**Hand-over note: visit to the county registry service**

The registry offices want a flat-bed handwriting pen plotter robot. It is a desktop machine that writes entries in real ink on certificates and in thin bound registers. Clerks do this by hand today. The service buys by tender, about 2,000 a year. Among offers that comply the lowest price wins, so this is a cheap product.

What they need:

- A writing field of at least 190 × 250 mm on an A4 sheet that is held in place. It must also write on one side of an open register up to 3 mm thick, while the other half stays out of the way.
- The office's own pens, 9 to 12 mm thick and up to 30 g. Fountain pens must lean by up to 20°. The pen should press with 1 to 2 N.
- Pen travel at 150 mm/s or more. A line that returns to its start must meet it within 0.3 mm.
- A clerk's hand leaning on the page with 50 N must not break the line.
- Hours of running at a stretch in a heated office with paper dust. No grease near the page.
- Desk space of 600 × 500 mm, including everything that moves but not the paper. One person carries it to a cupboard each night, so 4.5 kg at most with pen and register.
- Power from the 12 V adapters they stock, plug 5.5 × 2.1 mm, 24 W at most. One switch must cut all drives. Jobs arrive by USB (type B socket) or by radio.
- Their own technicians replace worn parts with hand tools. The tender asks for this in writing.

On our side: we are a sheet-metal shop with an assembly bench. There is no money for large press or mould tools, only for small single-cavity ones. One person builds each machine.

---

## What the page and the clerk ask for

Coordinates: x is the gantry's travel, y runs along the beam, and z is height above the desk.

I plan for 200 mm/s, reached within 5 mm: 0.2² / (2 × 0.005) = 4 m/s². I estimate 0.6 kg for the carriage with its pen and 1.1 kg for everything that moves along x. That needs 2.4 N in y and 4.4 N in x, plus a few newtons of friction. The hand's 50 N is therefore the largest load, and it falls on the bed.

## Spanning a page without boxing in the book

| Choice | Option | At the brief's limits | Result |
|---|---|---|---|
| Carrying the pen | Arm held at one side | 0.05 mm of play over a 52 mm wheelbase grows to 0.18 mm at 190 mm, over half the allowance | no |
| | Beam on two uprights | 6 N in the middle sags it about 0.01 mm | yes |
| Rails | On top, beside the sheet | A rail with its wheels takes 64 mm, so 297 + 2 × 64 = 425 mm, with wheels among the papers | no |
| | Under the bed, uprights through slots | Bed 395 mm, flat top | yes |
| x drive | One motor at one end | 1 N of drag at the other rail, 288 mm away, loads wheels 34 mm apart with 8.5 N | no |
| | A motor at each end | Each end is pulled directly | yes |
| Pen lift | Screw | Fixes the height, so the pen cannot follow the page | no |
| | Cam that only lifts | The pen rests on the paper | yes |

The bed is 324 × 395 mm with its top at 46 mm. The register's other half hangs over the right edge, where the flange is cut back to a 9 mm lip over 254 mm.

## Driving the gantry from below

The uprights run in slots 232 mm long. They are 20 mm wide, so the travel is 212 mm and the slot ends are the stops. Each upright folds into a slider with three V wheels on a 20 × 20 rail. The inner wheel sits on an eccentric that takes up play.

A 32 mm motor with a 16 mm pulley does not fit under the sheet, which lies 44.8 mm above the desk. The motors therefore stand on the left corners, shafts down. A 20-tooth GT2 pulley moves the belt 40 mm a turn, so 200 mm/s is 300 rpm. At 0.144 N m each motor peaks at 0.144 / 0.00637 = 22.6 N. I count on 17 N each, 34 N in all, against roughly 10 N needed. Belt tension of about 20 N a run exceeds the 17 N, so the slack run stays tight.

## A belt that lies still in the beam

The carriage has two wheels above the beam and one below. Its belt lies in the beam's top groove, passes under one top wheel, over the motor's pulley and under the other. Each end hooks round a toothed key whose screw slides 4 mm for tension. The motor gives 17 N against 2.4 N plus friction. Travel is 300 mm.

The carriage's push bends the 3 mm uprights. Even if the beam joints acted as hinges, 2.4 N would move them about 0.02 mm.

## Letting the pen float

The pen plate runs on a miniature ball guide 8 mm high. A 16 mm long belt pulley has no room in that gap, but a 6 mm cam does. The cam is 24 mm across and 5 mm off centre, so half a turn lifts 10 mm. Raised, the tip is 7 mm above the mat and 4 mm above a 3 mm register. On the bare mat 3 mm of drop remains, so the cam leaves the pen free.

The slide and holder weigh about 85 g. With a 10 to 30 g pen that is 0.9 to 1.1 N. The spring's rate is about 0.045 N/mm; stretched 8 to 11 mm it adds 0.4 to 0.5 N. Lifting takes about 2 N × 5 mm = 10 N mm, against 65 N mm from the motor.

The bracket presses the pen into two V notches with an M6 thumbscrew. Six overlapping holes set the lean from 0° to 25° in 5° steps.

## Keeping the page up under a hand

A 3 mm top plate would weigh 3 kg by itself. I use 1.2 mm sheet with two folded ribs that rest on the rails. Over a rib, 50 N sinks the page about 0.2 mm. Left of the ribs the sheet spans about 200 mm and sinks about 1 mm. The board's plugs and leads occupy the middle of that span, where a third rib would go. The floating pen follows that millimetre.

## Pieces and how we make them

At 2,000 a year, laser and brake avoid large dies. Small shapes that repay a tool are moulded or sintered.

| Piece | Material | Process and what it asks |
|---|---|---|
| Bed, ribs | DC01, 1.2 mm | Laser, brake; holes near bends drilled after folding; ribs spot-welded, then powder coat |
| Uprights | DC01, 3 mm | Laser, one fold, holes near the bend drilled after |
| Rails, beam | 6063-T6 | Extruded profile, sawn, ends tapped M5; beam slotted for the keys |
| Rear, front and pen plates | 6061-T6, 4 mm | Laser, drilled and tapped |
| Switch seats | DC01, 2.5 mm | Laser, tapped |
| Pen bracket | S355, 2 mm | Laser, formed, then tapped |
| Belt clamps | PA6-GF30 | Moulded, 0.5° draft |
| Lift cam | Acetal | Moulded, even 1.6 mm walls |
| Board cover | ABS | Moulded, side openings open at the rim |
| Belt keys | Sintered steel | Pressed across their width, tapped |
| Idler spacers | 6061-T6 | Turned from bar |
| Feet | Spring steel wire, 1.5 mm | Coiled |
| Pen spring | Stainless 304 | Coiled |
| Mat | PET, 0.5 mm | Die-cut |
| Control board | FR4 | Etched and soldered |

Bought: four steppers and their driver modules, power jack, USB socket, radio module, pulleys, idlers, belts, V wheels, ball guide, switches, paper clip and fasteners.

## Power, heat and the moving cable

The 12 V supply passes the rocker switch and a fuse to four drivers. Set to 1.25 A peak for the belt motors and 1 A for the lift, they could draw 12 V × 2 A = 24 W, and the logic's 3.3 V × 0.5 A = 1.65 W would break the limit. Each is therefore set 10% lower, to 1.125 A and 0.9 A: the four draw about 24 × 0.9 = 21.6 W, and with the logic 21.6 + 1.65 = 23.25 W. A converter that wastes a fifth of its intake adds 0.4 W. A belt motor still peaks at 22.6 N, above the 17 N I count on. A driver loses up to 1.7 W. In 55 °C air with a 35 K/W sink it reaches 55 + 60 = 115 °C, below its 150 °C limit. The cover is vented below and at the sides.

The power jack and the USB socket stand on the board, 0.5 mm behind their openings in the left flange. The radio module's antenna lies at the board's far end, beside an air outlet of the cover.

Three carriage leads share one spiral wrap, 490 mm free, standing as an arch from the left flange. The far and near motor leads drop through grommets beside their motors.

## Building and mending it

1. Weld the ribs, coat the bed, press in standoffs and clip nuts, and fit mat and clip.
2. Build each slider on its rail. Fit the motors and idlers, then bring the sliders up from below.
3. Thread, clamp and tension the x belts. Fit board, cover and feet.
4. Build the carriage on the bench, slide it onto the beam and tension its belt.
5. Screw the beam between the uprights, set the eccentrics and home switches, and plug in.

Wheels, belts, motors and board come off with hand tools; the lift motor needs its pressed cam pulled first. A riveted paper clip would have to be drilled out, so two M3 screws hold it, in nuts pressed into the bed from below. A plain nut needs a 5 mm screw, whose end would pass the slider bolts by only about 0.25 mm; the pressed nuts take a 4 mm screw and leave 1.25 mm.

## Check against the brief

| Target | Verdict |
|---|---|
| Field 190 × 250 mm | Met: 212 × about 270 mm, ending before the paper clip |
| Register 3 mm thick | Met: raised tip clears it by 4 mm |
| Pens 9–12 mm, 30 g, 20° lean | Met: 8–14 mm, 30 g, 25° |
| Press 1–2 N | 1.3–1.6 N by estimate; to be tested |
| 150 mm/s | Met: 200 mm/s |
| Lines meet within 0.3 mm | To be tested; a sixteenth-step is 0.0125 mm |
| 50 N hand | To be tested: the page sinks up to about 1 mm and the pen follows; a lean on a page corner leaves the slider bolts only about 1 mm above the desk |
| Long running, dust | Heat to be tested; wheel bearings are shielded, not sealed, and must become sealed 625s before release |
| No grease near the page | Cam runs dry; the ball guide's factory lubricant is to be checked, and if it is grease, a dry-lubricated guide must replace it; the carriage's wheel bearings hold grease too, so they need the seals as well |
| 600 × 500 mm | Met: about 490 × 415 mm, cable arch included |
| 4.5 kg | Met: 3.85 kg with pen and book by my tally, 3.65 kg without them; to be weighed |
| 12 V, 24 W, one switch | Voltage, plug and switch met; draw 21.6 + 1.65 = 23.25 W by sum, about 23.7 W with the converter's loss; to be tested |
| USB and radio | Met: type B socket and radio module on the board; radio range from under the steel bed to be tested |
| Hand-tool repair | Met for wheels, belts, board and paper clip; pulling the pressed cam is to be tested |
| Lowest price | Not costed |

Weak spots:

- The motors run without encoders, so a lost step shows only at the next homing.
- A raised tip can strike the paper clip. The software therefore homes the lift first, then the gantry at its left end, clear of the clip, and the carriage last. That leaves the tip at about y = 161, level with the clip, so the carriage returns to y = 130 before the gantry leaves its left end; the software ends every job at y = 130, 10 mm before the clip. A carriage pushed behind the clip by hand can still strike it on the way home. This stays open: on a 3 mm register the bail's hump stands about 2 mm above the raised tip, so a lower clip or a higher lift is needed.
- The slider bolts stand about 6 mm above the desk on the sprung feet. A 50 N lean on a corner of the page adds over 30 N to one foot, which presses its open spiral almost flat and leaves the bolts about 1 mm. That is too little to release: each foot needs a stiffer spiral or another close coil, which lifts the bolts by 1.55 mm.

design.py (build123d, millimetres) builds the pieces and their assembly, and ends with product, the parts list, where each made piece names the folder of its shop programs. Its other words: bodies: what moves as one, the first standing still; joins: how the copies of a body hold; joints: a tree, each at 0 in the pose drawn; stops: copies that meet at the end of a range; couples: gears, screws, belts and cables; followers: pushed along until they touch; springs: their two ends; cables: drawn only; order: each copy with the way it comes from, and how far; show: about six seconds of the product at work; yearly: how many are made in a year; spec: the ratings, loads, sizes and flows of such a product; drives: what moves each axis; tools: tool points with their payload. Part 1 of 3:

FILE: design.py
"""Flat-bed handwriting pen plotter. The gantry (Y) runs along x, the carriage (X) along y, the pen lifts along z."""
import math

from build123d import *


# ---- Bed
BED_W, BED_L, BED_TOP = 324, 395, 46
BED_T = 1.2  # sheet
BED_R = 1.5  # inside radius of its bends
BED_EDGE = 0.2  # brushed off the cut edges of bed and ribs
FLANGE = 24
LIP, LIP_Y, LIP_R = 9, 127, 7  # the right flange is cut back to a lip, for the hanging half of a book
SLOT_X, SLOT_Y, SLOT_W = (-111, 121), 183, 8
LEG_W, LEG_L, LEG_LEAD = 9.2, 11, 1.5  # at each corner both flanges run on as tongues, and the foot is twisted onto them
CORNER_GAP = 0.5
MAT_X, MAT_T, MAT_R = (-116, 159), 0.5, 1
MAT_NOTCH, MAT_HOLE = 12, 3.5  # clear the idlers' screws and the clip's
FOOT_D, FOOT_WIRE, FOOT_COILS, FOOT_PITCH = 15.5, 1.5, 7.5, 1.55  # its close coils are 0.5 tight across the tongues' edges
FOOT_SPIRAL = [(7.4, 7.2), (8.2, 5.4), (9.2, 3.5), (10.3, 1.5), (11.4, 0), (12.5, 0), (13.5, 0)]  # radius, and height above the desk, after each open half turn
RIBS_X, RIB_W, RIB_H, RIB_WEB = (45, 150), 14, 16, 220  # two angles carry the page from rail to rail; their webs end short of the sliders
CLINCH_M3 = 4.2  # hole for a self-clinching standoff
SUNK_M3 = 5.8  # countersink for ISO 7046 screws

# ---- V-slot profile 20 x 20, and the wheels that run in it
PROFILE, CORE, PROFILE_R = 20, 4.2, 1
GROOVE = [(4.7, 0), (3.2, 1.5), (3.2, 1.8), (5.5, 1.8), (5.5, 3.4), (3.2, 5.7), (3.2, 6.1)]  # half width and depth
END_TAP = 14  # M5
WHEEL_D, WHEEL_W, WHEEL_FLAT = 24, 10.2, 5.4
WHEEL_OFFSET = 20 - 0.05  # from the profile's axis to a wheel's, less the preload that the eccentrics set
BEARING_D, RING_D, HUB = 16, 8.5, 11  # two 625 bearings, 5 x 16 x 5, and the shim between them
SPACER_D, SPACER_BORE, SPACER_EDGE = 8, 5.1, 0.2
X_SPACER, Y_SPACER, WASHER_T = 6, 8, 1
ECC_AF, ECC_NOSE, ECC_SPIGOT, ECC_SPIGOT_L, ECC_EDGE, ECC_THROW, ECC_HOLE = 10, 1, 7.15, 2.5, 0.3, 0.5, 7.2
M2, M3, M5 = 2.4, 3.4, 5.3  # clearance holes

# ---- Steppers (NEMA 17 face) and belts (GT2, 6 wide)
MOTOR_S, MOTOR_P, PILOT_D, PILOT_H, SHAFT_D, SHAFT_FLAT = 42.3, 31, 22, 2, 5, 4.5
PILOT_HOLE = 22.3
STEPPER = (32, 8, 9, 24)  # body, front cap, rear cap, shaft
LIFT_STEPPER = (20, 8, 9, 20)
SOCKET_W, SOCKET_T, SOCKET_H, SOCKET_BOSS, PLUG_GRIP = 16, 6, 5, 2.5, 0.06
PITCH, TEETH, BELT_W = 2, 20, 6
PITCH_R = PITCH * TEETH / (2 * math.pi)
BELT_BACK, BELT_LAND = 0.38, 0.25  # from the pitch line to the back and to the land
PULLEY_D, PULLEY_HUB, PULLEY_FACE, PULLEY_FLANGE = 16, 7, 7, 1
PULLEY_MID = PULLEY_HUB + PULLEY_FLANGE + PULLEY_FACE / 2
IDLER_W = PULLEY_FACE + 2 * PULLEY_FLANGE + 0.6

# ---- Y axis, under the bed
GANTRY_X = -95
GANTRY_RANGE = (SLOT_X[0] + PROFILE / 2 - GANTRY_X, SLOT_X[1] - PROFILE / 2 - GANTRY_X)  # the uprights stop on the slots' ends
RAIL_Y, RAIL_Z = 144, BED_TOP - 2 * BED_T - PROFILE / 2  # the rails lie against the ribs, which set their height and roll
RAIL_SHIM, RAIL_HOLE = 1, 6  # the gap at a rail's right end is shimmed to suit, 0.3 to 1.5, and the flanges' holes let it find the ribs
RAIL_L = BED_W - 2 * BED_T - RAIL_SHIM
Y_MOTOR_X, IDLER_X, BELT_Y = -135, 147, 176.2
IDLER_SLOT = 3  # travel that tightens the belt
IDLER_SEAT, IDLER_HUB, IDLER_NOSE = 16, 7, 1  # the wide seat spreads the belt's moment into the sheet
UPRIGHT_T, UPRIGHT_R, UPRIGHT_CORNER = 3, 2, 1.5
SLIDER_TOP = RAIL_Z - HUB / 2 - Y_SPACER
BELT_Z = SLIDER_TOP + 4.5
IDLER_SPACER = BED_TOP - BED_T - BELT_Z - IDLER_W / 2
Y_WHEELS, SLIDER_EDGE, SLIDER_WINDOW = 17, 8, 24  # half the outer wheels' distance, metal round the bolts, a lightening hole
CLAMP_W, CLAMP_T, CLAMP_H, CLAMP_SCREWS, CLAMP_IN = 22, 2.5, 8, 10, 7.5  # belt clamp; CLAMP_IN: from the upright to its screws
CLAMP_BOSS, CLAMP_PILOT, CLAMP_WEB, CLAMP_ROOT = 6, 2.3, 2, 0.6  # for thread-forming screws 2.9
DRAFT = 0.5  # of the small mouldings
SEAT_SIZE, SEAT_R, SEAT_NOSE = (22.5, 13, 2.5), 1.5, 3.5  # carries a home switch; SEAT_NOSE: from the switch's screws to its end
SEAT_SCREW, SEAT_TRAVEL = -13, 4  # its slot takes up the switch's scatter of 1.5 either way; on the carriage a key reaches the screw past the lower wheel
T_NUT = (10, 8, 3.7)  # along the groove, across, thick

# ---- X axis. Plates are drawn about the beam's axis: u along the beam, v up, w toward the pen
BEAM_L, BEAM_Z = 366, 95
CARRIAGE_Y = 122
PLATE_T, PLATE_HALF, PLATE_R = 4, 21, 3
PLATE_W = HUB / 2 + X_SPACER  # the plates' inner faces
X_WHEELS = 26
CARRIAGE_END = BEAM_L / 2 - X_WHEELS - math.sqrt((WHEEL_D / 2)**2 - (WHEEL_OFFSET - PROFILE / 2)**2)  # a top wheel meets the upright
EAR_U, EAR_V, WAIST_V = 32, (8, 28), 32
X_MOTOR_V, LIFT_V = 30.5, 63
TONGUE_U, TONGUE_V, TONGUE_R = 17, -31, 9
X_SWITCH_V = -21  # home switch, under the beam behind the tongue
LEAD_AT, LEAD_HOLE, LEAD_SLEEVE = (17, 37), 4, (4.2, 2.4, 5)  # the home switch's lead passes a sleeve in the front plate
P_CLIP_AT, P_CLIP_LUG = (28, 42), 48
KEY_U, KEY_TRAVEL = 161.5, 4  # each end of the belt is hooked round a toothed key, whose screw slides in a slot of the beam
KEY_T, KEY_FOOT, KEY_GAP, KEY_TEETH, KEY_GROOVE_DEEP, KEY_GROOVE_R, KEY_LAND = 2.65, 8, 0.7, 6, 0.45, 0.3, 1.3  # the gap clears the belt's back; the grooves pinch its teeth and leave them room to spread; KEY_LAND: from the end grooves to foot and nose

# ---- Z axis
GUIDE_H, GUIDE_RAIL, GUIDE_BLOCK, GUIDE_HOLES = 8, (7, 4.8, 45), (17, 6.5, 22.5), (12, 8)  # miniature ball guide, size 7
GUIDE_V = 20
RAIL_SCREWS_V = (1, 26)
SLIDE_W = PLATE_W + PLATE_T + GUIDE_H  # the pen plate's back
SLIDE_V = (-5, 89)
LIFT, FLOAT, DROP, SHAFT_SLOT = 10, 2, 0.5, 9
CAM_D, CAM_T, CAM_GAP, CAM_WALL, CAM_ROOT, CAM_GRIP, CAM_CORNER = 24, 6, 1, 1.6, 0.5, 0.08, 0.5  # CAM_GRIP: its D bore is so much under the shaft
PIN_D, PIN_L, PIN_SEAT, FOLLOWER_BORE, FOLLOWER_SEAT = 4, 10, 3.98, 3.95, 2.8  # pressed in: the stop pin in a reamed seat, the follower in a milled one
FOLLOWER_V = LIFT_V + LIFT / 2 + CAM_D / 2 + PIN_D / 2
SPRING_U, SPRING_V, SPRING_STEP = 12.5, (-13, 33), 4  # a second hole sets a lighter pen
SPRING_D, SPRING_WIRE, SPRING_COILS, SPRING_FREE = 3, 0.3, 80, 29

# ---- Pen bracket, drawn about its upper screw
BRACKET_AT, BRACKET_SCREWS = (11, 18.5), 16  # it lies on the far half of the pen plate
PEN_D, PEN_OUT, PEN_TIP_Z = 12, 14, 53.5  # PEN_OUT: from the bracket's back to the pen's axis; raised, the tip is 3 above the page
BRACKET_T, BRACKET_R, BRACKET_W, BRACKET_H, BRACKET_LIP, V_ROOT = 2, 1.6, 15, 50, 11, 1
ARM_W, ARM_OUT, ARM_END, ARM_R = 12, 30, 6, 5
ARM_ROOT, SHOULDER = 10.5, (10, 14)  # the back widens toward the arm, whose bend keeps a sheet's thickness from the last tilt hole
TILT_STEP, TILT_STOPS = 5, 6
TILT = TILT_STEP * (TILT_STOPS - 1)
THUMB_D, THUMB_PITCH, THUMB_L, THUMB_HEAD, THUMB_FLUTES = 6, 1, 20, (10, 6, 5), 24  # a socket cap screw with a knurled head

# ---- Paper clip and the book
CLIP_AT, CLIP_L, CLIP_D, CLIP_T, CLIP_SCREWS = (49, 158), 92, (-7, 11), 0.6, 66
CLIP_AXIS, CLIP_REACH, CLIP_WIRE = (8, 5), 23, 2
CLIP_NUT = (6.3, 1.5, 1)  # self-clinching: its collar's width and height, and its shank in the sheet; the slider bolts pass close below
BOOK_X, BOOK_Y, BOOK_T = -10, (-112, 150), 4

# ---- Electrics, all
BOARD_W, BOARD_L, BOARD_T, BOARD_R, BOARD_INSET, BOARD_X = 80, 130, 1.6, 3, 8, -117
STANDOFF = 6
BOARD_Z = BED_TOP - STANDOFF
JACK_Y, JACK_RISE, JACK_HOLE = -38, 6.5, 10
USB_Y, USB_RISE, USB_HOLE = 2, 5.5, (13.5, 12.5)
JACK_SIZE, USB_SIZE, PORT_OUT = (14.2, 9, 11), (16, 12, 11), 3.3  # PORT_OUT: past the board's edge, to 0.5 from the flange
RADIO_SIZE, RADIO_SHIELD = (18, 25.5, 0.8), (15.8, 17.6, 2.3)
MOTOR_PORTS = {"near motor": -23, "far motor": -7, "x motor": 18, "lift motor": 34}  # along the right edge
SWITCH_PORTS = {"power": -46, "near home": -36, "far home": 5.5, "x home": 46.5}
PORTS = {**MOTOR_PORTS, **SWITCH_PORTS}
XH_PITCH, XH_SIZE, XH_ROW, XH_PLUG = 2.5, (4.9, 11.5, 6.1), 9.2, 7.5  # side-entry header: width past the pins, depth, height; mouth to pins; the plug's length
ROCKER_Y, ROCKER_HOLE, ROCKER_RIM, ROCKER_DEEP, PANEL_Z = -86, (19.2, 13), (21, 15, 2), 12.5, 32
ROCKER_TABS, ROCKER_TAB, ROCKER_TILT = (0, 7), (0.8, 4.8, 7.5), 10
LOOP_Y, LEAD_Y = 80, 118
GROMMET_HOLE, GROMMET_BORE, GROMMET_LIP, GROMMET_GROOVE = 14, 10, 1.5, 1.5  # the plugs pass through it
LOOP_OUT, LOOP_TOP = 130, 230  # the harness' slack stands so far out from the left flange, and so high
CLIPS_AT, CLIP_RISE, LOOP_CLIP_X, P_CLIP_EYE, WRAP_D = ((-90, -88), (-90, 92)), 5, -142, (-9.5, 4.5), 7  # cable clips; the harness in its spiral wrap
COVER_WALL, COVER_H, COVER_GAP, COVER_DRAFT, COVER_ROOT, WELL_D = 2, 22, 0.5, 1, 1, 7.2
VENTS, VENT_PITCH, VENT_L, VENT_W = 13, 7, 24, 3
OUTLET_X, OUTLET_W, OUTLET_H = 14.5, 19, 10  # air comes in by the vents below, and leaves level with the board at both ends and over the plugs
DRIVER_AT, DRIVER_PITCH, DRIVER_SIZE, DRIVER_ROWS, PIN_PITCH = (10.15, -27.49), 22.5, (15.2, 20.3, 1.6), 12.7, 2.54  # the first module's middle
DRIVER_CHIP, SINK, SINK_FINS, SINK_FIN, SINK_BASE = (5, 5, 0.9), (9, 9, 7), 5, 0.8, 1.5
SWITCH_SIZE, SWITCH_HOLES, SWITCH_TRIP = (12.8, 6.5, 5.8), 6.5, 6.1  # SWITCH_TRIP: from its holes to the lever at the axis' stop; each seat is set to click 0.3 before that, homing at 10 mm/s takes 0.05, and the lever has 0.55
LEVER_HINGE, LEVER_L, LEVER_LIFT = (-5.4, 5.3), 10.8, 12.5

LOW = (Align.CENTER, Align.CENTER, Align.MIN)
HIGH = (Align.CENTER, Align.CENTER, Align.MAX)
SIDES = (-1, 1)  # near, far
UNDER = BED_TOP - BED_T
MAT_TOP = BED_TOP + MAT_T
MOTOR_HOLES = [(a * MOTOR_P / 2, b * MOTOR_P / 2) for a in SIDES for b in SIDES]
Y_MOTOR_HOLES = [(Y_MOTOR_X + a, s * (BELT_Y + b)) for s in SIDES for a, b in MOTOR_HOLES]
BOARD_HOLES = [(a * (BOARD_W / 2 - BOARD_INSET), b * (BOARD_L / 2 - BOARD_INSET)) for a in SIDES for b in SIDES]
CLIP_HOLES = [(CLIP_AT[0] + a * CLIP_SCREWS / 2, CLIP_AT[1]) for a in SIDES]
STANDOFFS = [*[(BOARD_X + x, y) for x, y in BOARD_HOLES], (LOOP_CLIP_X, LOOP_Y - P_CLIP_EYE[0])]
CLAMP_HOLES = [(a * CLAMP_SCREWS / 2, CLAMP_IN) for a in SIDES]
Y_SWITCH_X = GANTRY_X + GANTRY_RANGE[0] - Y_WHEELS - SLIDER_EDGE - SWITCH_TRIP
SEAT_HOLES = [(0, a * SWITCH_HOLES / 2) for a in SIDES]
CAM_STOP = ((CAM_D + PIN_D) / 2, LIFT_V + LIFT / 2)  # a pin in the front plate: the cam's home
X_SWITCH_U = BEAM_L / 2 - CARRIAGE_END - SWITCH_TRIP
X_SEAT_HOLE = (X_SWITCH_U + SEAT_SCREW, X_SWITCH_V)
DRIVERS = [(DRIVER_AT[0], DRIVER_AT[1] + k * DRIVER_PITCH) for k in range(len(MOTOR_PORTS))]
BLOCK_HOLES = [(a * GUIDE_HOLES[0] / 2, GUIDE_V + b * GUIDE_HOLES[1] / 2) for a in SIDES for b in SIDES]
TOP_WHEELS = [(a * X_WHEELS, WHEEL_OFFSET) for a in SIDES]
SLIDER_WHEELS = [(-Y_WHEELS, BEAM_L / 2 - RAIL_Y - WHEEL_OFFSET), (Y_WHEELS, BEAM_L / 2 - RAIL_Y - WHEEL_OFFSET), (0, BEAM_L / 2 - RAIL_Y + WHEEL_OFFSET)]
BRACKET_HOLES = [(BRACKET_AT[0], BRACKET_AT[1] - k * BRACKET_SCREWS) for k in (0, 1)]
TILT_HOLES = [(BRACKET_SCREWS * math.sin(a), -BRACKET_SCREWS * math.cos(a)) for a in (math.radians(k * TILT_STEP) for k in range(TILT_STOPS))]


def outline(corners):
    """A face from corners (x, y) or (x, y, radius)."""
    with BuildSketch() as face:
        with BuildLine():
            Polyline(*[c[:2] for c in corners], close=True)
        make_face()
        for x, y, radius in [c for c in corners if len(c) == 3]:
            fillet(face.vertices().sort_by_distance((x, y, 0))[0], radius)
    return face.sketch


# ======== Bed

def bed_slots():
    """What is cut out of the bed's top before it is folded."""
    with BuildSketch() as cuts:
        with Locations(*[(sum(SLOT_X) / 2, s * SLOT_Y) for s in SIDES]):
            RectangleRounded(SLOT_X[1] - SLOT_X[0], SLOT_W, 0.8)
        with Locations(*[(Y_MOTOR_X, s * BELT_Y) for s in SIDES]):
            Circle(PILOT_HOLE / 2)  # NEMA 17 pilot
        with Locations(*[(IDLER_X, s * BELT_Y) for s in SIDES]):
            SlotCenterToCenter(IDLER_SLOT, M5)
        with Locations(*[(Y_MOTOR_X, s * LEAD_Y) for s in SIDES]):
            Circle(GROMMET_HOLE / 2)
        with Locations(*CLIP_HOLES):
            Circle(CLINCH_M3 / 2)
    return cuts.sketch


def bed_ports():
    """The openings of the left flange, over y and z."""
    with BuildSketch() as ports:
        with Locations((JACK_Y, BOARD_Z - BOARD_T - JACK_RISE)):
            Circle(JACK_HOLE / 2)  # DC plug 5.5 x 2.1
        with Locations((USB_Y, BOARD_Z - BOARD_T - USB_RISE)):
            RectangleRounded(*USB_HOLE, 0.8)  # USB type B
        with Locations((ROCKER_Y, PANEL_Z)):
            Rectangle(*ROCKER_HOLE)
        with Locations((LOOP_Y, PANEL_Z)):
            Circle(GROMMET_HOLE / 2)
    return ports.sketch


def channel(width):
    """The bed's section: the top and two flanges."""
    with BuildSketch() as section:
        with Locations((0, BED_TOP - FLANGE)):
            RectangleRounded(width, 2 * FLANGE, BED_R + BED_T)
            RectangleRounded(width - 2 * BED_T, 2 * (FLANGE - BED_T), BED_R, mode=Mode.SUBTRACT)
            Rectangle(width, FLANGE, align=(Align.CENTER, Align.MAX), mode=Mode.SUBTRACT)
    return section.sketch


def tongues(corner, edge):
    """Under both ends of a flange, along it and over z; corner: where the bed ends; edge: where the flange does."""
    top, inner = BED_TOP - FLANGE, corner - LEG_W
    tongue = outline([(inner, top), (inner, top - LEG_L + LEG_LEAD), (inner + LEG_LEAD, top - LEG_L), (edge, top - LEG_L), (edge, top)])
    with BuildSketch() as pair:
        add(tongue)
        mirror(about=Plane.YZ)
    return pair.sketch


FRONT_END, SIDE_END = BED_W / 2 - BED_T - CORNER_GAP, BED_L / 2 - BED_R - BED_T  # of the flanges; the corners stay open


def cut_edges(sheet):
    """The long edges that the laser leaves on both faces of a folded sheet."""
    cuts = sheet.faces().filter_by(lambda f: 2 * f.area < BED_T * sum(e.length for e in f.edges()))
    edges = [e for f in cuts for e in f.edges()]
    return ShapeList(e for e in edges if e.length > 4 * BED_T and edges.count(e) == 1)


def make_bed():
    bend = BED_R + BED_T
    with BuildPart() as bed:
        with BuildSketch(Plane.YZ):  # the top with the front and back flanges
            add(channel(BED_L))
        extrude(amount=FRONT_END, both=True)
        with Locations(*[(a * BED_W / 2, 0, BED_TOP) for a in SIDES]):
            Box(2 * bend, BED_L, 2 * bend, mode=Mode.SUBTRACT)  # corner reliefs
        with BuildSketch(Plane.XZ):  # the side flanges
            add(channel(BED_W))
        extrude(amount=SIDE_END, both=True)
        for plane, away, corner, edge in ((Plane.XZ, BED_L / 2, BED_W / 2, FRONT_END), (Plane.YZ, BED_W / 2, BED_L / 2, SIDE_END)):
            with BuildSketch(plane.offset(-away), plane.offset(away - BED_T)):
                add(tongues(corner, edge))
            extrude(amount=BED_T, dir=plane.z_dir)
        with BuildSketch(Plane.YZ.offset(BED_W / 2)):
            add(book_notch())
        extrude(amount=-BED_T, mode=Mode.SUBTRACT)
        with BuildSketch(Plane.YZ.offset(-BED_W / 2)):
            add(bed_ports())
        extrude(amount=BED_T, mode=Mode.SUBTRACT)
        with BuildSketch(Plane.YZ):
            with Locations(*[(s * RAIL_Y, RAIL_Z) for s in SIDES]):
                Circle(RAIL_HOLE / 2)
        extrude(amount=BED_W / 2, both=True, mode=Mode.SUBTRACT)
        with BuildSketch(Plane.XY.offset(BED_TOP)):
            add(bed_slots())
        extrude(amount=-BED_T, mode=Mode.SUBTRACT)
        chamfer(cut_edges(bed.part).filter_by(lambda e: e.center().Z > BED_TOP - FLANGE - 1 and not e.is_closed), BED_EDGE)  # the feet cover the tongues, and other pieces the round holes
        with BuildSketch(Plane.XY.offset(BED_TOP)):
            with Locations(*Y_MOTOR_HOLES):
                Circle(M3 / 2)
            with Locations(*STANDOFFS):
                Circle(CLINCH_M3 / 2)
        extrude(amount=-BED_T, mode=Mode.SUBTRACT)
    return bed.part


RIB_L = 2 * RAIL_Y + PROFILE


def make_bed_rib():
    """Its flat leg lies under z = 0 and runs on over both rails; the web hangs at x = 0."""
    bend = BED_R + BED_T
    with BuildPart() as rib:
        with BuildSketch(Plane.XZ):
            add(outline([(-RIB_W, 0), (0, 0, bend), (0, -RIB_H), (-BED_T, -RIB_H), (-BED_T, -BED_T, BED_R), (-RIB_W, -BED_T)]))
        extrude(amount=RIB_WEB / 2, both=True)
        with Locations((-RIB_W, 0)):
            Box(RIB_W - bend, RIB_L, BED_T, align=(Align.MIN, Align.CENTER, Align.MAX))
        chamfer(cut_edges(rib.part).filter_by(lambda e: abs(e.center().X + bend) > 0.01), BED_EDGE)
    return rib.part


def book_notch():
    """What the right flange loses, over y and z."""
    low, high, out = BED_TOP - FLANGE, BED_TOP - LIP, LIP_Y + 2 * LIP_R
    half = [(out, low - 1), (out, low), (LIP_Y, low, LIP_R - 2), (LIP_Y, high, LIP_R + 2)]
    return outline(half + [(-c[0], *c[1:]) for c in half[::-1]])


def mat_corners():
    """It lies between the slots, notched for the Y motors and the idlers' screws."""
    edge, notch = SLOT_Y - SLOT_W / 2, (IDLER_SLOT + MAT_NOTCH) / 2
    motor_x, motor_y, floor = Y_MOTOR_X + MOTOR_S / 2 + 1, BELT_Y - MOTOR_S / 2 - 1, BELT_Y - MAT_NOTCH / 2
    half = [(MAT_X[1], edge, MAT_R), (IDLER_X + notch, edge, MAT_R), (IDLER_X + notch, floor, MAT_NOTCH / 2), (IDLER_X - notch, floor, MAT_NOTCH / 2), (IDLER_X - notch, edge, MAT_R),
            (motor_x, edge, MAT_R), (motor_x, motor_y, MAT_R), (MAT_X[0], motor_y, MAT_R)]
    return half + [(x, -y, r) for x, y, r in half[::-1]]


def make_mat():
    with BuildPart() as mat:
        with BuildSketch():
            add(outline(mat_corners()))
            with Locations(*CLIP_HOLES):
                Circle(MAT_HOLE / 2, mode=Mode.SUBTRACT)
        extrude(amount=MAT_T, dir=(0, 0, 1))
    return mat.part


FOOT_R = (FOOT_D - FOOT_WIRE) / 2
FOOT_HALVES = [(FOOT_R, BED_TOP - FLANGE - FOOT_WIRE - k * FOOT_PITCH / 2) for k in range(round(2 * FOOT_COILS) + 1)] + FOOT_SPIRAL
FOOT_PATH = [Vector((-1)**k * r, 0, z + FOOT_WIRE / 2) for k, (r, z) in enumerate(FOOT_HALVES)]  # the wire's middle after each half turn, from the top


def make_foot():
    """A right-hand spring of about 3 N/mm that keeps the motors' buzz from the desk; drawn as wound, without the 3 that it sinks."""
    with BuildPart() as foot:
        with BuildLine() as path:
            for k, (start, end) in enumerate(zip(FOOT_PATH, FOOT_PATH[1:])):
                ThreePointArc(start, (start + end) / 2 - Vector(0, (-1)**k * (end - start).length / 2), end)
        with BuildSketch(Plane(FOOT_PATH[0], z_dir=(0, -1, 0))):
            Circle(FOOT_WIRE / 2)
        sweep(path=path.wire())
    return foot.part


def sleeve(outer, bore, length, edge=0):
    with BuildPart() as ring:
        Cylinder(outer / 2, length, align=LOW)
        Hole(bore / 2)
        if edge:
            chamfer(ring.edges().filter_by(GeomType.CIRCLE).filter_by(lambda e: e.radius > bore / 2 + 0.01), edge)
    return ring.part


# ======== Profiles and wheels

def profile_section():
    half = [(x, PROFILE / 2 - depth) for x, depth in GROOVE]
    groove = outline(half + [(-x, y) for x, y in half[::-1]])
    with BuildSketch() as section:
        RectangleRounded(PROFILE, PROFILE, PROFILE_R)
        with PolarLocations(0, 4):
            add(groove, mode=Mode.SUBTRACT)
        Circle(CORE / 2, mode=Mode.SUBTRACT)
    return section.sketch


def profile(length):
    with BuildPart() as bar:
        extrude(profile_section(), amount=length / 2, both=True)
        with Locations(Location((0, 0, length / 2)), Location((0, 0, -length / 2), (180, 0, 0))):
            Cylinder(2.5, END_TAP, align=HIGH, mode=Mode.SUBTRACT)
    return bar.part


def make_rail():
    return profile(RAIL_L)


def make_beam():
    with BuildPart() as beam:
        add(profile(BEAM_L))
        with BuildSketch(Plane.XZ):  # for the belt keys' screws
            with GridLocations(0, 2 * KEY_U, 1, 2):
                SlotCenterToCenter(KEY_TRAVEL, M3, rotation=90)
        extrude(amount=PROFILE / 2, both=True, mode=Mode.SUBTRACT)
    return beam.part


def make_wheel():
    flank = (WHEEL_W - WHEEL_FLAT) / 2
    half = [(BEARING_D / 2, WHEEL_W / 2), (WHEEL_D / 2 - flank, WHEEL_W / 2), (WHEEL_D / 2, WHEEL_FLAT / 2)]
    with BuildPart() as wheel:
        with BuildSketch(Plane.XZ):
            add(outline(half + [(r, -z) for r, z in half[::-1]]))
        revolve(axis=Axis.Z)
    return wheel.part


def make_wheel_bearings():
    with BuildPart() as rings:  # the outer rings and shields of both
        Cylinder(BEARING_D / 2, HUB)
        chamfer(rings.edges().filter_by(GeomType.CIRCLE), 0.3)
        Hole(RING_D / 2 + 0.01)
        with Locations(*[(0, 0, a * HUB / 2) for a in SIDES]):
            Cylinder(BEARING_D / 2 - 1.3, 0.6, mode=Mode.SUBTRACT)  # the shields lie below the faces
    return rings.part


def make_wheel_hub():
    with BuildPart() as hub:  # the inner rings and their shim
        Cylinder(RING_D / 2, HUB)
        Hole(2.5)
    return hub.part


def make_carriage_spacer():
    return sleeve(SPACER_D, SPACER_BORE, X_SPACER, SPACER_EDGE)


def make_slider_spacer():
    return sleeve(SPACER_D, SPACER_BORE, Y_SPACER, SPACER_EDGE)


def make_idler_spacer():
    """Its nose lies on the idler's hub, at z = 0."""
    with BuildPart() as spacer:
        with Locations((0, 0, IDLER_NOSE)):
            Cylinder(IDLER_SEAT / 2, IDLER_SPACER - IDLER_NOSE, align=LOW)
        chamfer(spacer.edges().filter_by(GeomType.CIRCLE), SPACER_EDGE)
        Cylinder(IDLER_HUB / 2, IDLER_NOSE, align=LOW)
        Hole(SPACER_BORE / 2)
    return spacer.part


def eccentric(length):
    """Turned with a spanner, it moves its wheel toward the rail."""
    with BuildPart() as spacer:
        with BuildSketch():
            RegularPolygon(ECC_AF / 2, 6, major_radius=False)
        extrude(amount=length - ECC_NOSE)
        Cylinder(SPACER_D / 2, length, align=LOW)
        Cylinder(ECC_SPIGOT / 2, ECC_SPIGOT_L, align=HIGH)
        chamfer(spacer.edges().group_by(Axis.Z)[0], ECC_EDGE)
        with Locations((ECC_THROW, 0)):
            Hole(SPACER_BORE / 2)
    return spacer.part


def make_carriage_eccentric():
    return eccentric(X_SPACER)


def make_slider_eccentric():
    return eccentric(Y_SPACER)


# ======== Gantry

def slider_outline(start):
    """The upright's foot seen from above, from y = start at the upright; its straight edge trips the home switch."""
    (_, outer), _, (_, inner) = SLIDER_WHEELS
    wide = Y_WHEELS + SLIDER_EDGE
    half = [(PROFILE / 2, start), (PROFILE / 2, outer - SLIDER_EDGE, 2), (wide, outer - SLIDER_EDGE, 5), (wide, inner - SLIDER_EDGE, 5), (SLIDER_EDGE, inner + SLIDER_EDGE, 5)]
    return half + [(-c[0], *c[1:]) for c in half[::-1]]


def make_upright():
    """Its origin is on the inner face, level with the slider's top; +y points under the bed."""
    top, end = BEAM_Z + PROFILE / 2 - SLIDER_TOP, SLIDER_WHEELS[2][1] + 2 * SLIDER_EDGE
    t, r = UPRIGHT_T, UPRIGHT_R
    with BuildPart() as upright:
        with BuildSketch(Plane.YZ):
            add(outline([(0, top), (-t, top), (-t, -t, r + t), (end, -t), (end, 0), (0, 0, r)]))
        extrude(amount=Y_WHEELS + SLIDER_EDGE, both=True)
        with BuildSketch(Plane.XY.offset(-t)):
            add(outline(slider_outline(-t)))
        extrude(amount=top + t, mode=Mode.INTERSECT)
        fillet(upright.edges().filter_by(Axis.Y).filter_by(lambda e: e.center().Z > 2 * r), UPRIGHT_CORNER)
        with Locations(*SLIDER_WHEELS[:2]):
            Hole(M5 / 2)
        with Locations((-ECC_THROW, SLIDER_WHEELS[2][1])):
            Hole(ECC_HOLE / 2)
        with Locations(*CLAMP_HOLES):
            Hole(M3 / 2)
        with Locations((0, BEAM_L / 2 - RAIL_Y)):
            Hole(SLIDER_WINDOW / 2)
        with BuildSketch(Plane.XZ):
            with Locations((0, BEAM_Z - SLIDER_TOP)):
                Circle(M5 / 2)
        extrude(amount=t, mode=Mode.SUBTRACT)
    return upright.part


BELT_GRIP = round(BEAM_L / 2 - BELT_Y - PITCH_R + BELT_LAND, 2)  # from the upright to the belt's land
CLAMP_GROOVE, CLAMP_TEETH, CLAMP_RELIEF = 1.5, 10, (1.5, 1)  # five teeth of each end of the belt; the relief clears the upright's bend


def make_belt_clamp():
    """A toothed wall on two bosses. It stands on the slider, is pushed against the belt on the upright, and is screwed from below."""
    with BuildPart() as clamp:
        with BuildSketch(Plane.XY.offset(CLAMP_H)) as top:
            with Locations((0, BELT_GRIP + CLAMP_T / 2)):
                RectangleRounded(CLAMP_W, CLAMP_T, 0.2)
            with Locations(*CLAMP_HOLES):
                Circle(CLAMP_BOSS / 2)
                Rectangle(CLAMP_WEB, CLAMP_IN - BELT_GRIP - CLAMP_T / 2, align=(Align.CENTER, Align.MAX))
            fillet(top.vertices().filter_by(lambda v: abs(abs(abs(v.X) - CLAMP_SCREWS / 2) - CLAMP_WEB / 2) < 0.01), CLAMP_ROOT)
        extrude(amount=-CLAMP_H, taper=DRAFT)
        with Locations((0, BELT_GRIP)):
            Box(CLAMP_W, *CLAMP_RELIEF, align=(Align.CENTER, Align.MIN, Align.MIN), mode=Mode.SUBTRACT)
            with GridLocations(PITCH, 0, CLAMP_TEETH, 1):
                Cone(CLAMP_GROOVE / 2 + CLAMP_H * math.tan(math.radians(DRAFT)), CLAMP_GROOVE / 2, CLAMP_H, align=LOW, mode=Mode.SUBTRACT)
        with Locations(*CLAMP_HOLES):
            Hole(CLAMP_PILOT / 2)
    return clamp.part


def make_slot_nut():
    """Its shoulders bear under the groove's lips at z = 0; the groove runs along x."""
    long, wide, thick = T_NUT
    half = [(2.9, 0.8), (2.9, 0), (wide / 2, 0), (wide / 2, 1.3 - thick), (wide / 2 - 1.3, -thick)]
    with BuildPart() as block:
        with BuildSketch(Plane.YZ):
            add(outline(half + [(-y, z) for y, z in half[::-1]]))
        extrude(amount=long / 2, both=True)
        Hole(1.5)
    return block.part


KEY_GROOVES = [KEY_FOOT / 2 + KEY_LAND + k * PITCH for k in range(KEY_TEETH)]  # from its screw
KEY_NOSE, KEY_NOSE_R = KEY_GROOVES[-1] + KEY_LAND, (KEY_T - KEY_GAP) / 2  # the middle of its round end


def belt_key_blank():
    """Its foot stands on the groove's floor. The belt passes over it, round its nose and back under its teeth, so that it lies level under the wheels from stop to stop."""
    with BuildPart() as blank:
        with BuildSketch(Plane.XZ):
            add(outline([(-KEY_FOOT / 2, 0, 0.3), (KEY_FOOT / 2, 0), (KEY_FOOT / 2, KEY_GAP), (KEY_NOSE, KEY_GAP), (KEY_NOSE, KEY_T), (-KEY_FOOT / 2, KEY_T, 0.3)]))
            with Locations((KEY_NOSE, KEY_GAP + KEY_NOSE_R)):
                Circle(KEY_NOSE_R)
            with Locations(*[(x, KEY_GAP) for x in KEY_GROOVES]):
                RectangleRounded(CLAMP_GROOVE, 2 * KEY_GROOVE_DEEP, KEY_GROOVE_R, mode=Mode.SUBTRACT)
        extrude(amount=BELT_W / 2, both=True)
    return blank.part


def make_belt_key():
    with BuildPart() as key:
        add(belt_key_blank())
        Hole(1.5)
    return key.part


def switch_seat_outline():
    with BuildSketch() as face:
        with Locations((SEAT_NOSE - SEAT_SIZE[0] / 2, 0)):
            RectangleRounded(*SEAT_SIZE[:2], SEAT_R)
        with Locations((SEAT_SCREW, 0)):
            SlotCenterToCenter(SEAT_TRAVEL, M3, mode=Mode.SUBTRACT)
    return face.sketch


def make_switch_seat():
    with BuildPart() as seat:
        extrude(switch_seat_outline(), amount=SEAT_SIZE[2])
        with Locations(*SEAT_HOLES):
            Hole(1)
    return seat.part


# ======== Carriage

def ear(side, top):
    """One edge of a carriage plate, from its top corner down round the wheel's bolt."""
    return [(side * PLATE_HALF, top, PLATE_R), (side * PLATE_HALF, WAIST_V, 4), (side * EAR_U, EAR_V[1], PLATE_R), (side * EAR_U, EAR_V[0], PLATE_R)]


def rear_plate_outline():
    top = X_MOTOR_V + PLATE_HALF
    lug = [(EAR_U + 1, EAR_V[0], PLATE_R), (EAR_U + 1, P_CLIP_LUG, PLATE_R), (PLATE_HALF, top, PLATE_R)]  # for the harness clip
    with BuildSketch() as face:
        add(outline(ear(-1, top) + lug))
        with Locations((0, X_MOTOR_V)):
            Circle(PILOT_HOLE / 2, mode=Mode.SUBTRACT)  # NEMA 17 pilot
        with Locations(*TOP_WHEELS):
            Circle(M5 / 2, mode=Mode.SUBTRACT)
    return face.sketch


def make_rear_plate():
    with BuildPart() as plate:
        extrude(rear_plate_outline(), amount=PLATE_T, dir=(0, 0, 1))
        with Locations(*[(u, X_MOTOR_V + v) for u, v in MOTOR_HOLES]):
            Hole(M3 / 2)
        with Locations(P_CLIP_AT):
            Hole(1.5)
    return plate.part


def front_plate_outline():
    top = LIFT_V + PLATE_HALF
    left, right = (ear(side, top) + [(side * TONGUE_U, EAR_V[0] - 4, 4), (side * TONGUE_U, TONGUE_V, TONGUE_R)] for side in SIDES)
    with BuildSketch() as face:
        add(outline(left + right[::-1]))
        with Locations((0, LIFT_V)):
            Circle(PILOT_HOLE / 2, mode=Mode.SUBTRACT)  # NEMA 17 pilot
        with Locations(*TOP_WHEELS):
            Circle(M5 / 2, mode=Mode.SUBTRACT)
    return face.sketch


SPRING_HOLES = [(SPRING_U, SPRING_V[0]), (SPRING_U, SPRING_V[0] + SPRING_STEP)]


def make_front_plate():
    with BuildPart() as plate:
        extrude(front_plate_outline(), amount=PLATE_T, dir=(0, 0, 1))
        with Locations(*[(u, LIFT_V + v) for u, v in MOTOR_HOLES]):
            Hole(M3 / 2)
        with Locations((-ECC_THROW, -WHEEL_OFFSET)):
            Hole(ECC_HOLE / 2)
        with Locations(*BLOCK_HOLES):
            Hole(M2 / 2)
        with Locations(*SPRING_HOLES):
            Hole(1)
        with Locations(X_SEAT_HOLE):
            Hole(1.5)
        with Locations(LEAD_AT):
            Hole(LEAD_HOLE / 2)
        with Locations(CAM_STOP):
            Hole(PIN_SEAT / 2)
    return plate.part


def pen_plate_outline():
    low, high = LIFT_V - SHAFT_D / 2 - FLOAT, LIFT_V + SHAFT_D / 2 + LIFT + DROP  # the slot's ends stop on the motor's shaft
    with BuildSketch() as face:
        with Locations((0, sum(SLIDE_V) / 2)):
            RectangleRounded(2 * PLATE_HALF, SLIDE_V[1] - SLIDE_V[0], PLATE_R)
        with Locations((0, (low + high) / 2)):
            SlotOverall(high - low, SHAFT_SLOT, rotation=90, mode=Mode.SUBTRACT)
    return face.sketch


def make_pen_plate():
    with BuildPart() as plate:
        extrude(pen_plate_outline(), amount=PLATE_T)
        with Locations(*[(0, v, PLATE_T) for v in RAIL_SCREWS_V]):
            CounterSinkHole(M3 / 2, SUNK_M3 / 2, counter_sink_angle=90)
        with Locations(*BRACKET_HOLES):
            Hole(1.5)
        with Locations((SPRING_U, SPRING_V[1])):
            Hole(1)
        with Locations((0, FOLLOWER_V)):
            Cylinder(FOLLOWER_BORE / 2, FOLLOWER_SEAT, align=LOW, mode=Mode.SUBTRACT)
    return plate.part


def cam_bore():
    """About the shaft's axis, with the flat toward -x."""
    with BuildSketch() as bore:
        Circle((SHAFT_D - CAM_GRIP) / 2)
        with Locations(((SHAFT_D + CAM_GRIP) / 2 - SHAFT_FLAT, 0)):
            Rectangle(SHAFT_D, SHAFT_D, align=(Align.MAX, Align.CENTER), mode=Mode.SUBTRACT)
        fillet(bore.vertices().group_by(Axis.X)[0], CAM_CORNER)
    return bore.sketch


def cam_hollows():
    """The pocket that leaves rim, hub and web of one thickness, open toward the motor, and the bore."""
    deep = CAM_T - CAM_WALL
    with BuildPart() as hollows:
        with BuildSketch():
            Circle(CAM_D / 2 - CAM_WALL)
        extrude(amount=deep, taper=DRAFT)
        with BuildSketch():
            with Locations((0, -LIFT / 2)):
                Circle(SHAFT_D / 2 + CAM_WALL)
        extrude(amount=deep, taper=-DRAFT, mode=Mode.SUBTRACT)
        fillet(hollows.edges().group_by(Axis.Z)[-1], CAM_ROOT)
        with BuildSketch():
            with Locations((0, -LIFT / 2)):
                add(cam_bore())
        extrude(amount=CAM_T)
    return hollows.part


def make_cam():
    """An eccentric disc, centred on its origin. The shaft lies toward -y and drives it by its flat."""
    with BuildPart() as cam:
        with BuildSketch():
            Circle(CAM_D / 2)
        extrude(amount=CAM_T, taper=DRAFT)
        fillet(cam.edges().group_by(Axis.Z)[-1], CAM_ROOT)
        add(cam_hollows(), mode=Mode.SUBTRACT)
    return cam.part


SPRING_L = SPRING_V[1] - SPRING_V[0] - 2


def make_pen_spring():
    return sleeve(SPRING_D, SPRING_D - 2 * SPRING_WIRE, SPRING_L)  # a tension spring with a loop round each of its screws


V_APEX = PEN_OUT - PEN_D / 2 * math.sqrt(2)


def bracket_holes():
    with BuildSketch() as holes:
        with Locations((0, 0), *TILT_HOLES):
            Circle(M3 / 2)
    return holes.sketch


def make_bracket():
    """Its back lies on z = 0 and its upper screw on the origin; the clamp screw runs in the arm and presses the pen into two V notches."""
    t, r, half, mid = BRACKET_T, BRACKET_R, BRACKET_H / 2, -BRACKET_SCREWS / 2
    side = ARM_ROOT + r
    with BuildPart() as bracket:
        with BuildSketch(Plane.YZ):
            with Locations((mid, 0)):
                add(outline([(-half, BRACKET_LIP), (-half, 0, r + t), (half, 0, r + t), (half, BRACKET_LIP), (half - t, BRACKET_LIP), (half - t, t, r), (t - half, t, r), (t - half, BRACKET_LIP)]))
        extrude(amount=BRACKET_W / 2, both=True)
        with BuildSketch(Plane.XZ.offset(-mid)):
            reach = BRACKET_LIP - V_APEX
            add(outline([(0, V_APEX, V_ROOT), (reach, BRACKET_LIP), (-reach, BRACKET_LIP)]))
        extrude(amount=half, both=True, mode=Mode.SUBTRACT)
        with BuildSketch():
            with Locations((0, mid)):
                add(outline([(BRACKET_W / 2, -SHOULDER[1]), (ARM_ROOT, -SHOULDER[0]), (ARM_ROOT, SHOULDER[0]), (BRACKET_W / 2, SHOULDER[1])]))
        extrude(amount=t)
        with BuildSketch(Plane.XZ.offset(-mid)):
            add(outline([(0, 0), (side + t, 0, r + t), (side + t, ARM_OUT, r + t), (-ARM_END, ARM_OUT), (-ARM_END, ARM_OUT - t), (side, ARM_OUT - t, r), (side, t, r), (0, t)]))
        extrude(amount=ARM_W / 2, both=True)
        fillet(bracket.edges().filter_by(Axis.Z).filter_by(lambda e: abs(e.center().X + ARM_END) < 0.01 and e.center().Z > BRACKET_LIP), ARM_R)
        with Locations((0, mid, ARM_OUT)):
            Hole(THUMB_D / 2, t)
        extrude(bracket_holes(), amount=t, dir=(0, 0, 1), mode=Mode.SUBTRACT)
    return bracket.part


# ======== Electrics. Board and cover are drawn with the parts' side up, and hang upside down

def make_board():
    with BuildPart() as board:
        with BuildSketch():
            RectangleRounded(BOARD_W, BOARD_L, BOARD_R)
            with Locations(*BOARD_HOLES):
                Circle(1.6, mode=Mode.SUBTRACT)
        extrude(amount=BOARD_T)
    return board.part


COVER_RIM = BOARD_Z - (BED_TOP - FLANGE) - COVER_H  # the rim, beyond the board's back


def cover_body(inset):
    """The cover's outside, or with inset = its wall the room in it."""
    with BuildPart() as body:
        with BuildSketch(Plane.XY.offset(COVER_RIM)):
            RectangleRounded(BOARD_W + 2 * (COVER_GAP + COVER_WALL - inset), BOARD_L + 2 * (COVER_GAP + COVER_WALL - inset), BOARD_R + COVER_WALL - inset)
        extrude(amount=COVER_H - inset, taper=COVER_DRAFT)
        fillet(body.edges().group_by(Axis.Z)[-1], COVER_WALL + COVER_ROOT - inset)
    return body.part


def cover_wells(wall):
    """The four wells that press the board onto its standoffs, or with wall = 0 their hollows."""
    foot = BOARD_T + COVER_WALL - wall
    with BuildPart() as wells:
        with BuildSketch(Plane.XY.offset(foot)):
            with Locations(*BOARD_HOLES):
                Circle(WELL_D / 2 + wall * 0.6)
        extrude(amount=COVER_RIM + COVER_H - foot - wall / 2, taper=-COVER_DRAFT)
        fillet(wells.edges().group_by(Axis.Z)[0], 0.6)
    return wells.part


def cover_notches():
    """Ways for the plugs and for the warm air, open at the rim."""
    plugs = sorted(PORTS.values())
    with BuildPart() as notches:
        sides = [(-1, -JACK_Y, 11, 14), (-1, -USB_Y, 14, 14), (1, -(plugs[0] + plugs[-1]) / 2, plugs[-1] - plugs[0] + 10, 10)]
        ends = [(side, a * OUTLET_X, OUTLET_W, OUTLET_H) for side in SIDES for a in SIDES]
        for wall, away, ways in ((Plane.YZ, BOARD_W / 2, sides), (Plane.XZ, BOARD_L / 2, ends)):
            for side, middle, wide, high in ways:
                flare = (high - COVER_RIM) * math.tan(math.radians(3))
                with BuildSketch(wall.offset(side * (away + COVER_GAP))):
                    with Locations((middle, 0)):
                        add(outline([(-wide / 2 - flare, COVER_RIM), (wide / 2 + flare, COVER_RIM), (wide / 2, high, 1), (-wide / 2, high, 1)]))
                extrude(amount=COVER_WALL + 3, both=True)
    return notches.part


def cover_openings():
    with BuildPart() as openings:
        with BuildSketch(Plane.XY.offset(COVER_RIM + COVER_H)):
            with GridLocations(VENT_L + 8, VENT_PITCH, 2, VENTS):
                SlotOverall(VENT_L, VENT_W)
        extrude(amount=-COVER_WALL, taper=3)
        with Locations(*[(x, y, BOARD_T) for x, y in BOARD_HOLES]):
            Cylinder(M3 / 2, COVER_WALL, align=LOW)
    return openings.part


def make_cover():
    with BuildPart() as cover:
        add(cover_body(0))
        add(cover_body(COVER_WALL), mode=Mode.SUBTRACT)
        add(cover_wells(COVER_WALL))
        roots = cover.edges().filter_by(GeomType.CIRCLE).filter_by(lambda e: e.is_closed and abs(e.arc_center.Z - (COVER_RIM + COVER_H - COVER_WALL)) < 0.01)
        fillet(roots, COVER_ROOT)
        add(cover_wells(0), mode=Mode.SUBTRACT)
        add(cover_notches(), mode=Mode.SUBTRACT)
        add(cover_openings(), mode=Mode.SUBTRACT)
    return cover.part


# ======== Bought units

def stepper_case(body, front, rear, shaft):
    """The face lies on z = 0, the shaft points to +z and the socket to -y."""
    with BuildPart() as case:
        for top, tall, side, corner in ((0, front, MOTOR_S, 4), (-front, body - front - rear, MOTOR_S - 0.3, 6), (rear - body, rear, MOTOR_S, 4)):
            with BuildSketch(Plane.XY.offset(top)) as layer:
                Rectangle(side, side)
                chamfer(layer.vertices(), corner)
            extrude(amount=-tall)
        Cylinder(PILOT_D / 2, PILOT_H, align=LOW)
        with Locations((0, -MOTOR_S / 2, -body)):
            Box(SOCKET_W + 1, 2 * (SOCKET_H - 1), SOCKET_BOSS, align=LOW)
        with Locations((0, 0, -body / 2)):
            Cylinder(11.2, body - 12, mode=Mode.SUBTRACT)  # the stator's bore
        Hole(SHAFT_D / 2 + 0.03)
        with Locations((0, 0, -body)):
            Cylinder(4.5, 2, align=LOW, mode=Mode.SUBTRACT)
        with Locations(*MOTOR_HOLES):
            Hole(1.5, 4.5)
        with Locations(*[(x, y, -body) for x, y in MOTOR_HOLES]):
            Cylinder(3, 2.4, align=LOW, mode=Mode.SUBTRACT)
    return case.part


def stepper_rotor(body, front, rear, shaft):
    with BuildPart() as rotor:
        with Locations((0, 0, shaft)):
            Cylinder(SHAFT_D / 2, shaft + body - 2, align=HIGH)
        chamfer(rotor.edges().group_by(Axis.Z)[-1], 0.3)
        with Locations((0, 0, -body / 2)):
            Cylinder(11, body - 12.2)
        with Locations((0, SHAFT_D / 2 - SHAFT_FLAT, shaft)):
            Box(SHAFT_D, 1, shaft - 2 * PILOT_H, align=(Align.CENTER, Align.MAX, Align.MAX), mode=Mode.SUBTRACT)
    return rotor.part


def stepper_screws(body, *_):
    with BuildPart() as heads:
        with Locations(*[(x, y, 0.2 - body) for x, y in MOTOR_HOLES]):
            Cylinder(2.7, 2.2, align=LOW)
        fillet(heads.edges().group_by(Axis.Z)[0], 1.2)
        with Locations(*[Location((x, y, -body), (0, 0, a)) for x, y in MOTOR_HOLES for a in (0, 90)]):
            Box(3, 0.7, 1.4, align=LOW, mode=Mode.SUBTRACT)
    return heads.part


def stepper_socket(body, *_):
    with BuildPart() as socket:  # six ways, 2 mm pitch
        with Locations((0, -MOTOR_S / 2, SOCKET_BOSS - body)):
            Box(SOCKET_W, SOCKET_H, SOCKET_T, align=(Align.CENTER, Align.MAX, Align.MIN))
        with Locations((0, -MOTOR_S / 2 - 1, SOCKET_BOSS + SOCKET_T / 2 - body)):
            Box(SOCKET_W - 2, SOCKET_H, SOCKET_T - 1.6, align=(Align.CENTER, Align.MAX, Align.CENTER), mode=Mode.SUBTRACT)
        with Locations((0, -MOTOR_S / 2 - 1, SOCKET_BOSS + SOCKET_T - body)):
            Box(SOCKET_W / 2, SOCKET_H, 1, align=(Align.CENTER, Align.MAX, Align.MAX), mode=Mode.SUBTRACT)  # keyway
    return socket.part


def make_motor_plug():
    with BuildPart() as plug:
        Box(SOCKET_W - 2 + PLUG_GRIP, SOCKET_H, SOCKET_T - 1.6, align=(Align.CENTER, Align.MAX, Align.CENTER))
        Box(SOCKET_W / 2 - 0.4, SOCKET_H, SOCKET_T / 2, align=(Align.CENTER, Align.MAX, Align.MIN))  # key
    return plug.part


def xh_plug(ways, grip=PLUG_GRIP):
    """Its wires leave toward -y; two ribs key it."""
    wide = (ways - 1) * XH_PITCH + XH_SIZE[0] - 1.7
    with BuildPart() as plug:
        with Locations((0, -1.5, XH_SIZE[2] / 2)):
            Box(wide + grip, XH_PLUG, XH_SIZE[2] - 2, align=(Align.CENTER, Align.MIN, Align.CENTER))
            with GridLocations(wide - 2, 0, 2, 1):
                Box(0.8, XH_PLUG - 2.5, XH_SIZE[2] / 2, align=(Align.CENTER, Align.MIN, Align.MIN))
    return plug.part


def xh_header(ways):
    """It stands on z = 0 with its mouth on y = 0."""
    with BuildPart() as header:
        Box((ways - 1) * XH_PITCH + XH_SIZE[0], *XH_SIZE[1:], align=(Align.CENTER, Align.MIN, Align.MIN))
        add(xh_plug(ways, 0), mode=Mode.SUBTRACT)
    return header.part


DRIVER_TOP = PIN_PITCH + DRIVER_SIZE[2] + DRIVER_CHIP[2]


def make_driver():
    """It stands on its two rows of pins at z = 0."""
    with BuildPart() as module:
        with GridLocations(DRIVER_ROWS, 0, 2, 1):
            Box(DRIVER_SIZE[0] - DRIVER_ROWS, DRIVER_SIZE[1], PIN_PITCH, align=LOW)
        with Locations((0, 0, PIN_PITCH)):
            Box(*DRIVER_SIZE, align=LOW)
        with Locations((0, 0, DRIVER_TOP)):
            Box(*DRIVER_CHIP, align=HIGH)
    return module.part


def make_heat_sink():
    wide, long, high = SINK
    with BuildPart() as sink:
        Box(wide, long, SINK_BASE, align=LOW)
        with GridLocations(0, (long - SINK_FIN) / (SINK_FINS - 1), 1, SINK_FINS):
            Box(wide, SINK_FIN, high, align=LOW)
    return sink.part


def make_power_jack():
    """It stands on z = 0 with its mouth on x = 0."""
    with BuildPart() as jack:
        Box(*JACK_SIZE, align=(Align.MIN, Align.CENTER, Align.MIN))
        with Locations(Location((0, 0, JACK_RISE), (0, 90, 0))):
            Cylinder(3.1, 10, align=LOW, mode=Mode.SUBTRACT)
            Cylinder(1, 12, align=LOW)  # its pin
    return jack.part


def make_usb_socket():
    """It stands on z = 0 with its mouth on x = 0."""
    with BuildPart() as socket:
        Box(*USB_SIZE, align=(Align.MIN, Align.CENTER, Align.MIN))
        with Locations((0, 0, USB_RISE)):
            Box(10, 8.5, 7.8, align=(Align.MIN, Align.CENTER, Align.CENTER), mode=Mode.SUBTRACT)
            Box(12, 5.6, 3.2, align=(Align.MIN, Align.CENTER, Align.CENTER))  # its tongue
    return socket.part


def make_radio():
    """It lies on z = 0; its antenna, past the shield, points to -y."""
    with BuildPart() as radio:
        Box(*RADIO_SIZE, align=LOW)
        with Locations((0, RADIO_SIZE[1] / 2 - 1, RADIO_SIZE[2])):
            Box(*RADIO_SHIELD, align=(Align.CENTER, Align.MAX, Align.MIN))
    return radio.part


def toothed_rim():
    tip = PITCH_R - BELT_LAND
    with BuildSketch() as rim:
        Circle(tip)
        with PolarLocations(tip, TEETH):
            Polygon((0.3, 0.7), (-0.75, 0.35), (-0.75, -0.35), (0.3, -0.7), align=None, mode=Mode.SUBTRACT)
    return rim.sketch

def make_pulley():
    with BuildPart() as pulley:
        Cylinder(PULLEY_D / 2, PULLEY_HUB + PULLEY_FLANGE, align=LOW)
        with BuildSketch(Plane.XY.offset(PULLEY_HUB + PULLEY_FLANGE)):
            add(toothed_rim())
        extrude(amount=PULLEY_FACE)
        with Locations((0, 0, PULLEY_MID + PULLEY_FACE / 2)):
            Cylinder(PULLEY_D / 2, PULLEY_FLANGE, align=LOW)
        Hole(SHAFT_D / 2)
        with Locations(Location((0, 0, PULLEY_HUB / 2), (90, 0, 0)), Location((0, 0, PULLEY_HUB / 2), (0, 90, 0))):
            Cylinder(1.5, PULLEY_D, align=LOW, mode=Mode.SUBTRACT)
    return pulley.part


def make_idler():
    with BuildPart() as idler:
        extrude(toothed_rim(), amount=PULLEY_FACE / 2, both=True)
        with Locations(*[(0, 0, a * (PULLEY_FACE + PULLEY_FLANGE) / 2) for a in SIDES]):
            Cylinder(PULLEY_D / 2, PULLEY_FLANGE)
        Hole(IDLER_HUB / 2 + 0.03)
    return idler.part


def make_idler_hub():
    with BuildPart() as hub:  # the inner rings of its two bearings
        Cylinder(IDLER_HUB / 2, IDLER_W)
        Hole(2.5)
    return hub.part


def make_y_belt():
    """Round the motor's pulley at the origin and the idler; an open belt whose ends meet in the clamp, drawn closed and without teeth."""
    span = IDLER_X - Y_MOTOR_X
    with BuildPart() as belt:
        with BuildSketch():
            with Locations((span / 2, 0)):
                SlotCenterToCenter(span, 2 * (PITCH_R + BELT_BACK))
                SlotCenterToCenter(span, 2 * (PITCH_R - BELT_LAND), mode=Mode.SUBTRACT)
        extrude(amount=BELT_W / 2, both=True)
    return belt.part


BELT_T = BELT_BACK + BELT_LAND
GROOVE_FLOOR = PROFILE / 2 - GROOVE[-1][1]
TREAD_V = WHEEL_OFFSET - WHEEL_D / 2


def make_x_belt_run():
    """The belt where it lies still in the beam's groove, level under the wheels and hooked round both keys; its teeth are left off."""
    high = TREAD_V - GROOVE_FLOOR
    nose, tail = KEY_U + KEY_NOSE - BELT_LAND, KEY_U + KEY_GROOVES[0] - PITCH / 2
    with BuildPart() as belt:
        with BuildSketch():
            with Locations((0, GROOVE_FLOOR + high / 2)):
                SlotCenterToCenter(2 * nose, high)
                SlotCenterToCenter(2 * nose, high - 2 * BELT_T, mode=Mode.SUBTRACT)
                Rectangle(2 * tail, high, align=(Align.CENTER, Align.MAX), mode=Mode.SUBTRACT)
        extrude(amount=BELT_W / 2, both=True)
    return belt.part


def make_x_belt_bight():
    """The bight of the same belt that travels with the carriage: up behind one wheel, over the pulley, down behind the other; one belt in two pieces."""
    rise = X_MOTOR_V - WHEEL_OFFSET
    wrap = math.atan2(rise, X_WHEELS) + math.asin((WHEEL_D / 2 + BELT_BACK + PITCH_R) / math.hypot(X_WHEELS, rise))
    with BuildPart() as belt:
        with BuildSketch():
            with BuildLine():
                for h in (0, BELT_T):  # its back, its land
                    wheel, pulley = WHEEL_D / 2 + h, PITCH_R + BELT_BACK - h
                    over = [(a * pulley * math.sin(wrap), X_MOTOR_V + pulley * math.cos(wrap)) for a in SIDES]
                    ThreePointArc(over[0], (0, X_MOTOR_V + pulley), over[1])
                    for a, top in zip(SIDES, over):
                        leaves = (a * (X_WHEELS - wheel * math.sin(wrap)), WHEEL_OFFSET - wheel * math.cos(wrap))
                        Line(top, leaves)
                        RadiusArc(leaves, (a * X_WHEELS, TREAD_V - h), -a * wheel)
                for a in SIDES:
                    Line((a * X_WHEELS, TREAD_V), (a * X_WHEELS, TREAD_V - BELT_T))
            make_face()
            with Locations((0, TREAD_V + 0.1)):
                Rectangle(3 * X_WHEELS, 1, align=(Align.CENTER, Align.MAX), mode=Mode.SUBTRACT)  # here it joins the run
        extrude(amount=BELT_W / 2, both=True)
    return belt.part


def guide_section(play):
    wide, high, _ = GUIDE_RAIL
    half = [(wide / 2 + play, 0), (wide / 2 + play, 2.2), (2.9 + play, 2.8), (2.9 + play, 3.3), (wide / 2 + play, 3.9), (wide / 2 + play, high + play)]
    return outline(half + [(-x, y) for x, y in half[::-1]])


def make_guide_rail():
    """Its seat lies on z = 0 and it runs along y."""
    with BuildPart() as rail:
        with BuildSketch(Plane.XZ):
            add(guide_section(0))
        extrude(amount=GUIDE_RAIL[2] / 2, both=True)
        with Locations(*[(0, v - GUIDE_V) for v in RAIL_SCREWS_V]):
            Hole(1.5)
    return rail.part


def make_guide_block():
    wide, high, long = GUIDE_BLOCK
    with BuildPart() as block:
        with Locations((0, 0, GUIDE_H)):
            Box(wide, 13.5, high, align=HIGH)
        with Locations((0, 0, GUIDE_H - 0.3)):
            Box(wide - 0.5, long, high - 0.3, align=HIGH)  # end caps
        with BuildSketch(Plane.XZ):
            add(guide_section(0.04))
        extrude(amount=long / 2, both=True, mode=Mode.SUBTRACT)
        with Locations((0, 0, GUIDE_H)):
            with GridLocations(*GUIDE_HOLES, 2, 2):
                Hole(1, 2.5)
    return block.part


def make_switch_case():
    """It lies on z = 0 with its lever toward +y."""
    long, high, thick = SWITCH_SIZE
    with BuildPart() as case:
        with Locations((0, high / 2 - 1.5)):
            Box(long, high, thick, align=LOW)
        chamfer(case.edges().filter_by(Axis.Z), 0.4)
        with GridLocations(SWITCH_HOLES, 0, 2, 1):
            Hole(1.05)
        with Locations((*LEVER_HINGE, thick / 2)):
            Cylinder(0.65, 3.4, mode=Mode.SUBTRACT)
        with Locations(*[(x, -3.25, thick / 2) for x in (-5.08, 0, 5.08)]):
            Box(0.5, 3.5, 1.2)  # terminals
    return case.part


def make_switch_lever():
    with BuildPart() as lever:
        with Locations(Location((*LEVER_HINGE, SWITCH_SIZE[2] / 2), (0, 0, LEVER_LIFT))):
            Cylinder(0.6, 3.2)
            Box(LEVER_L, 0.3, 3.2, align=(Align.MIN, Align.CENTER, Align.CENTER))
    return lever.part
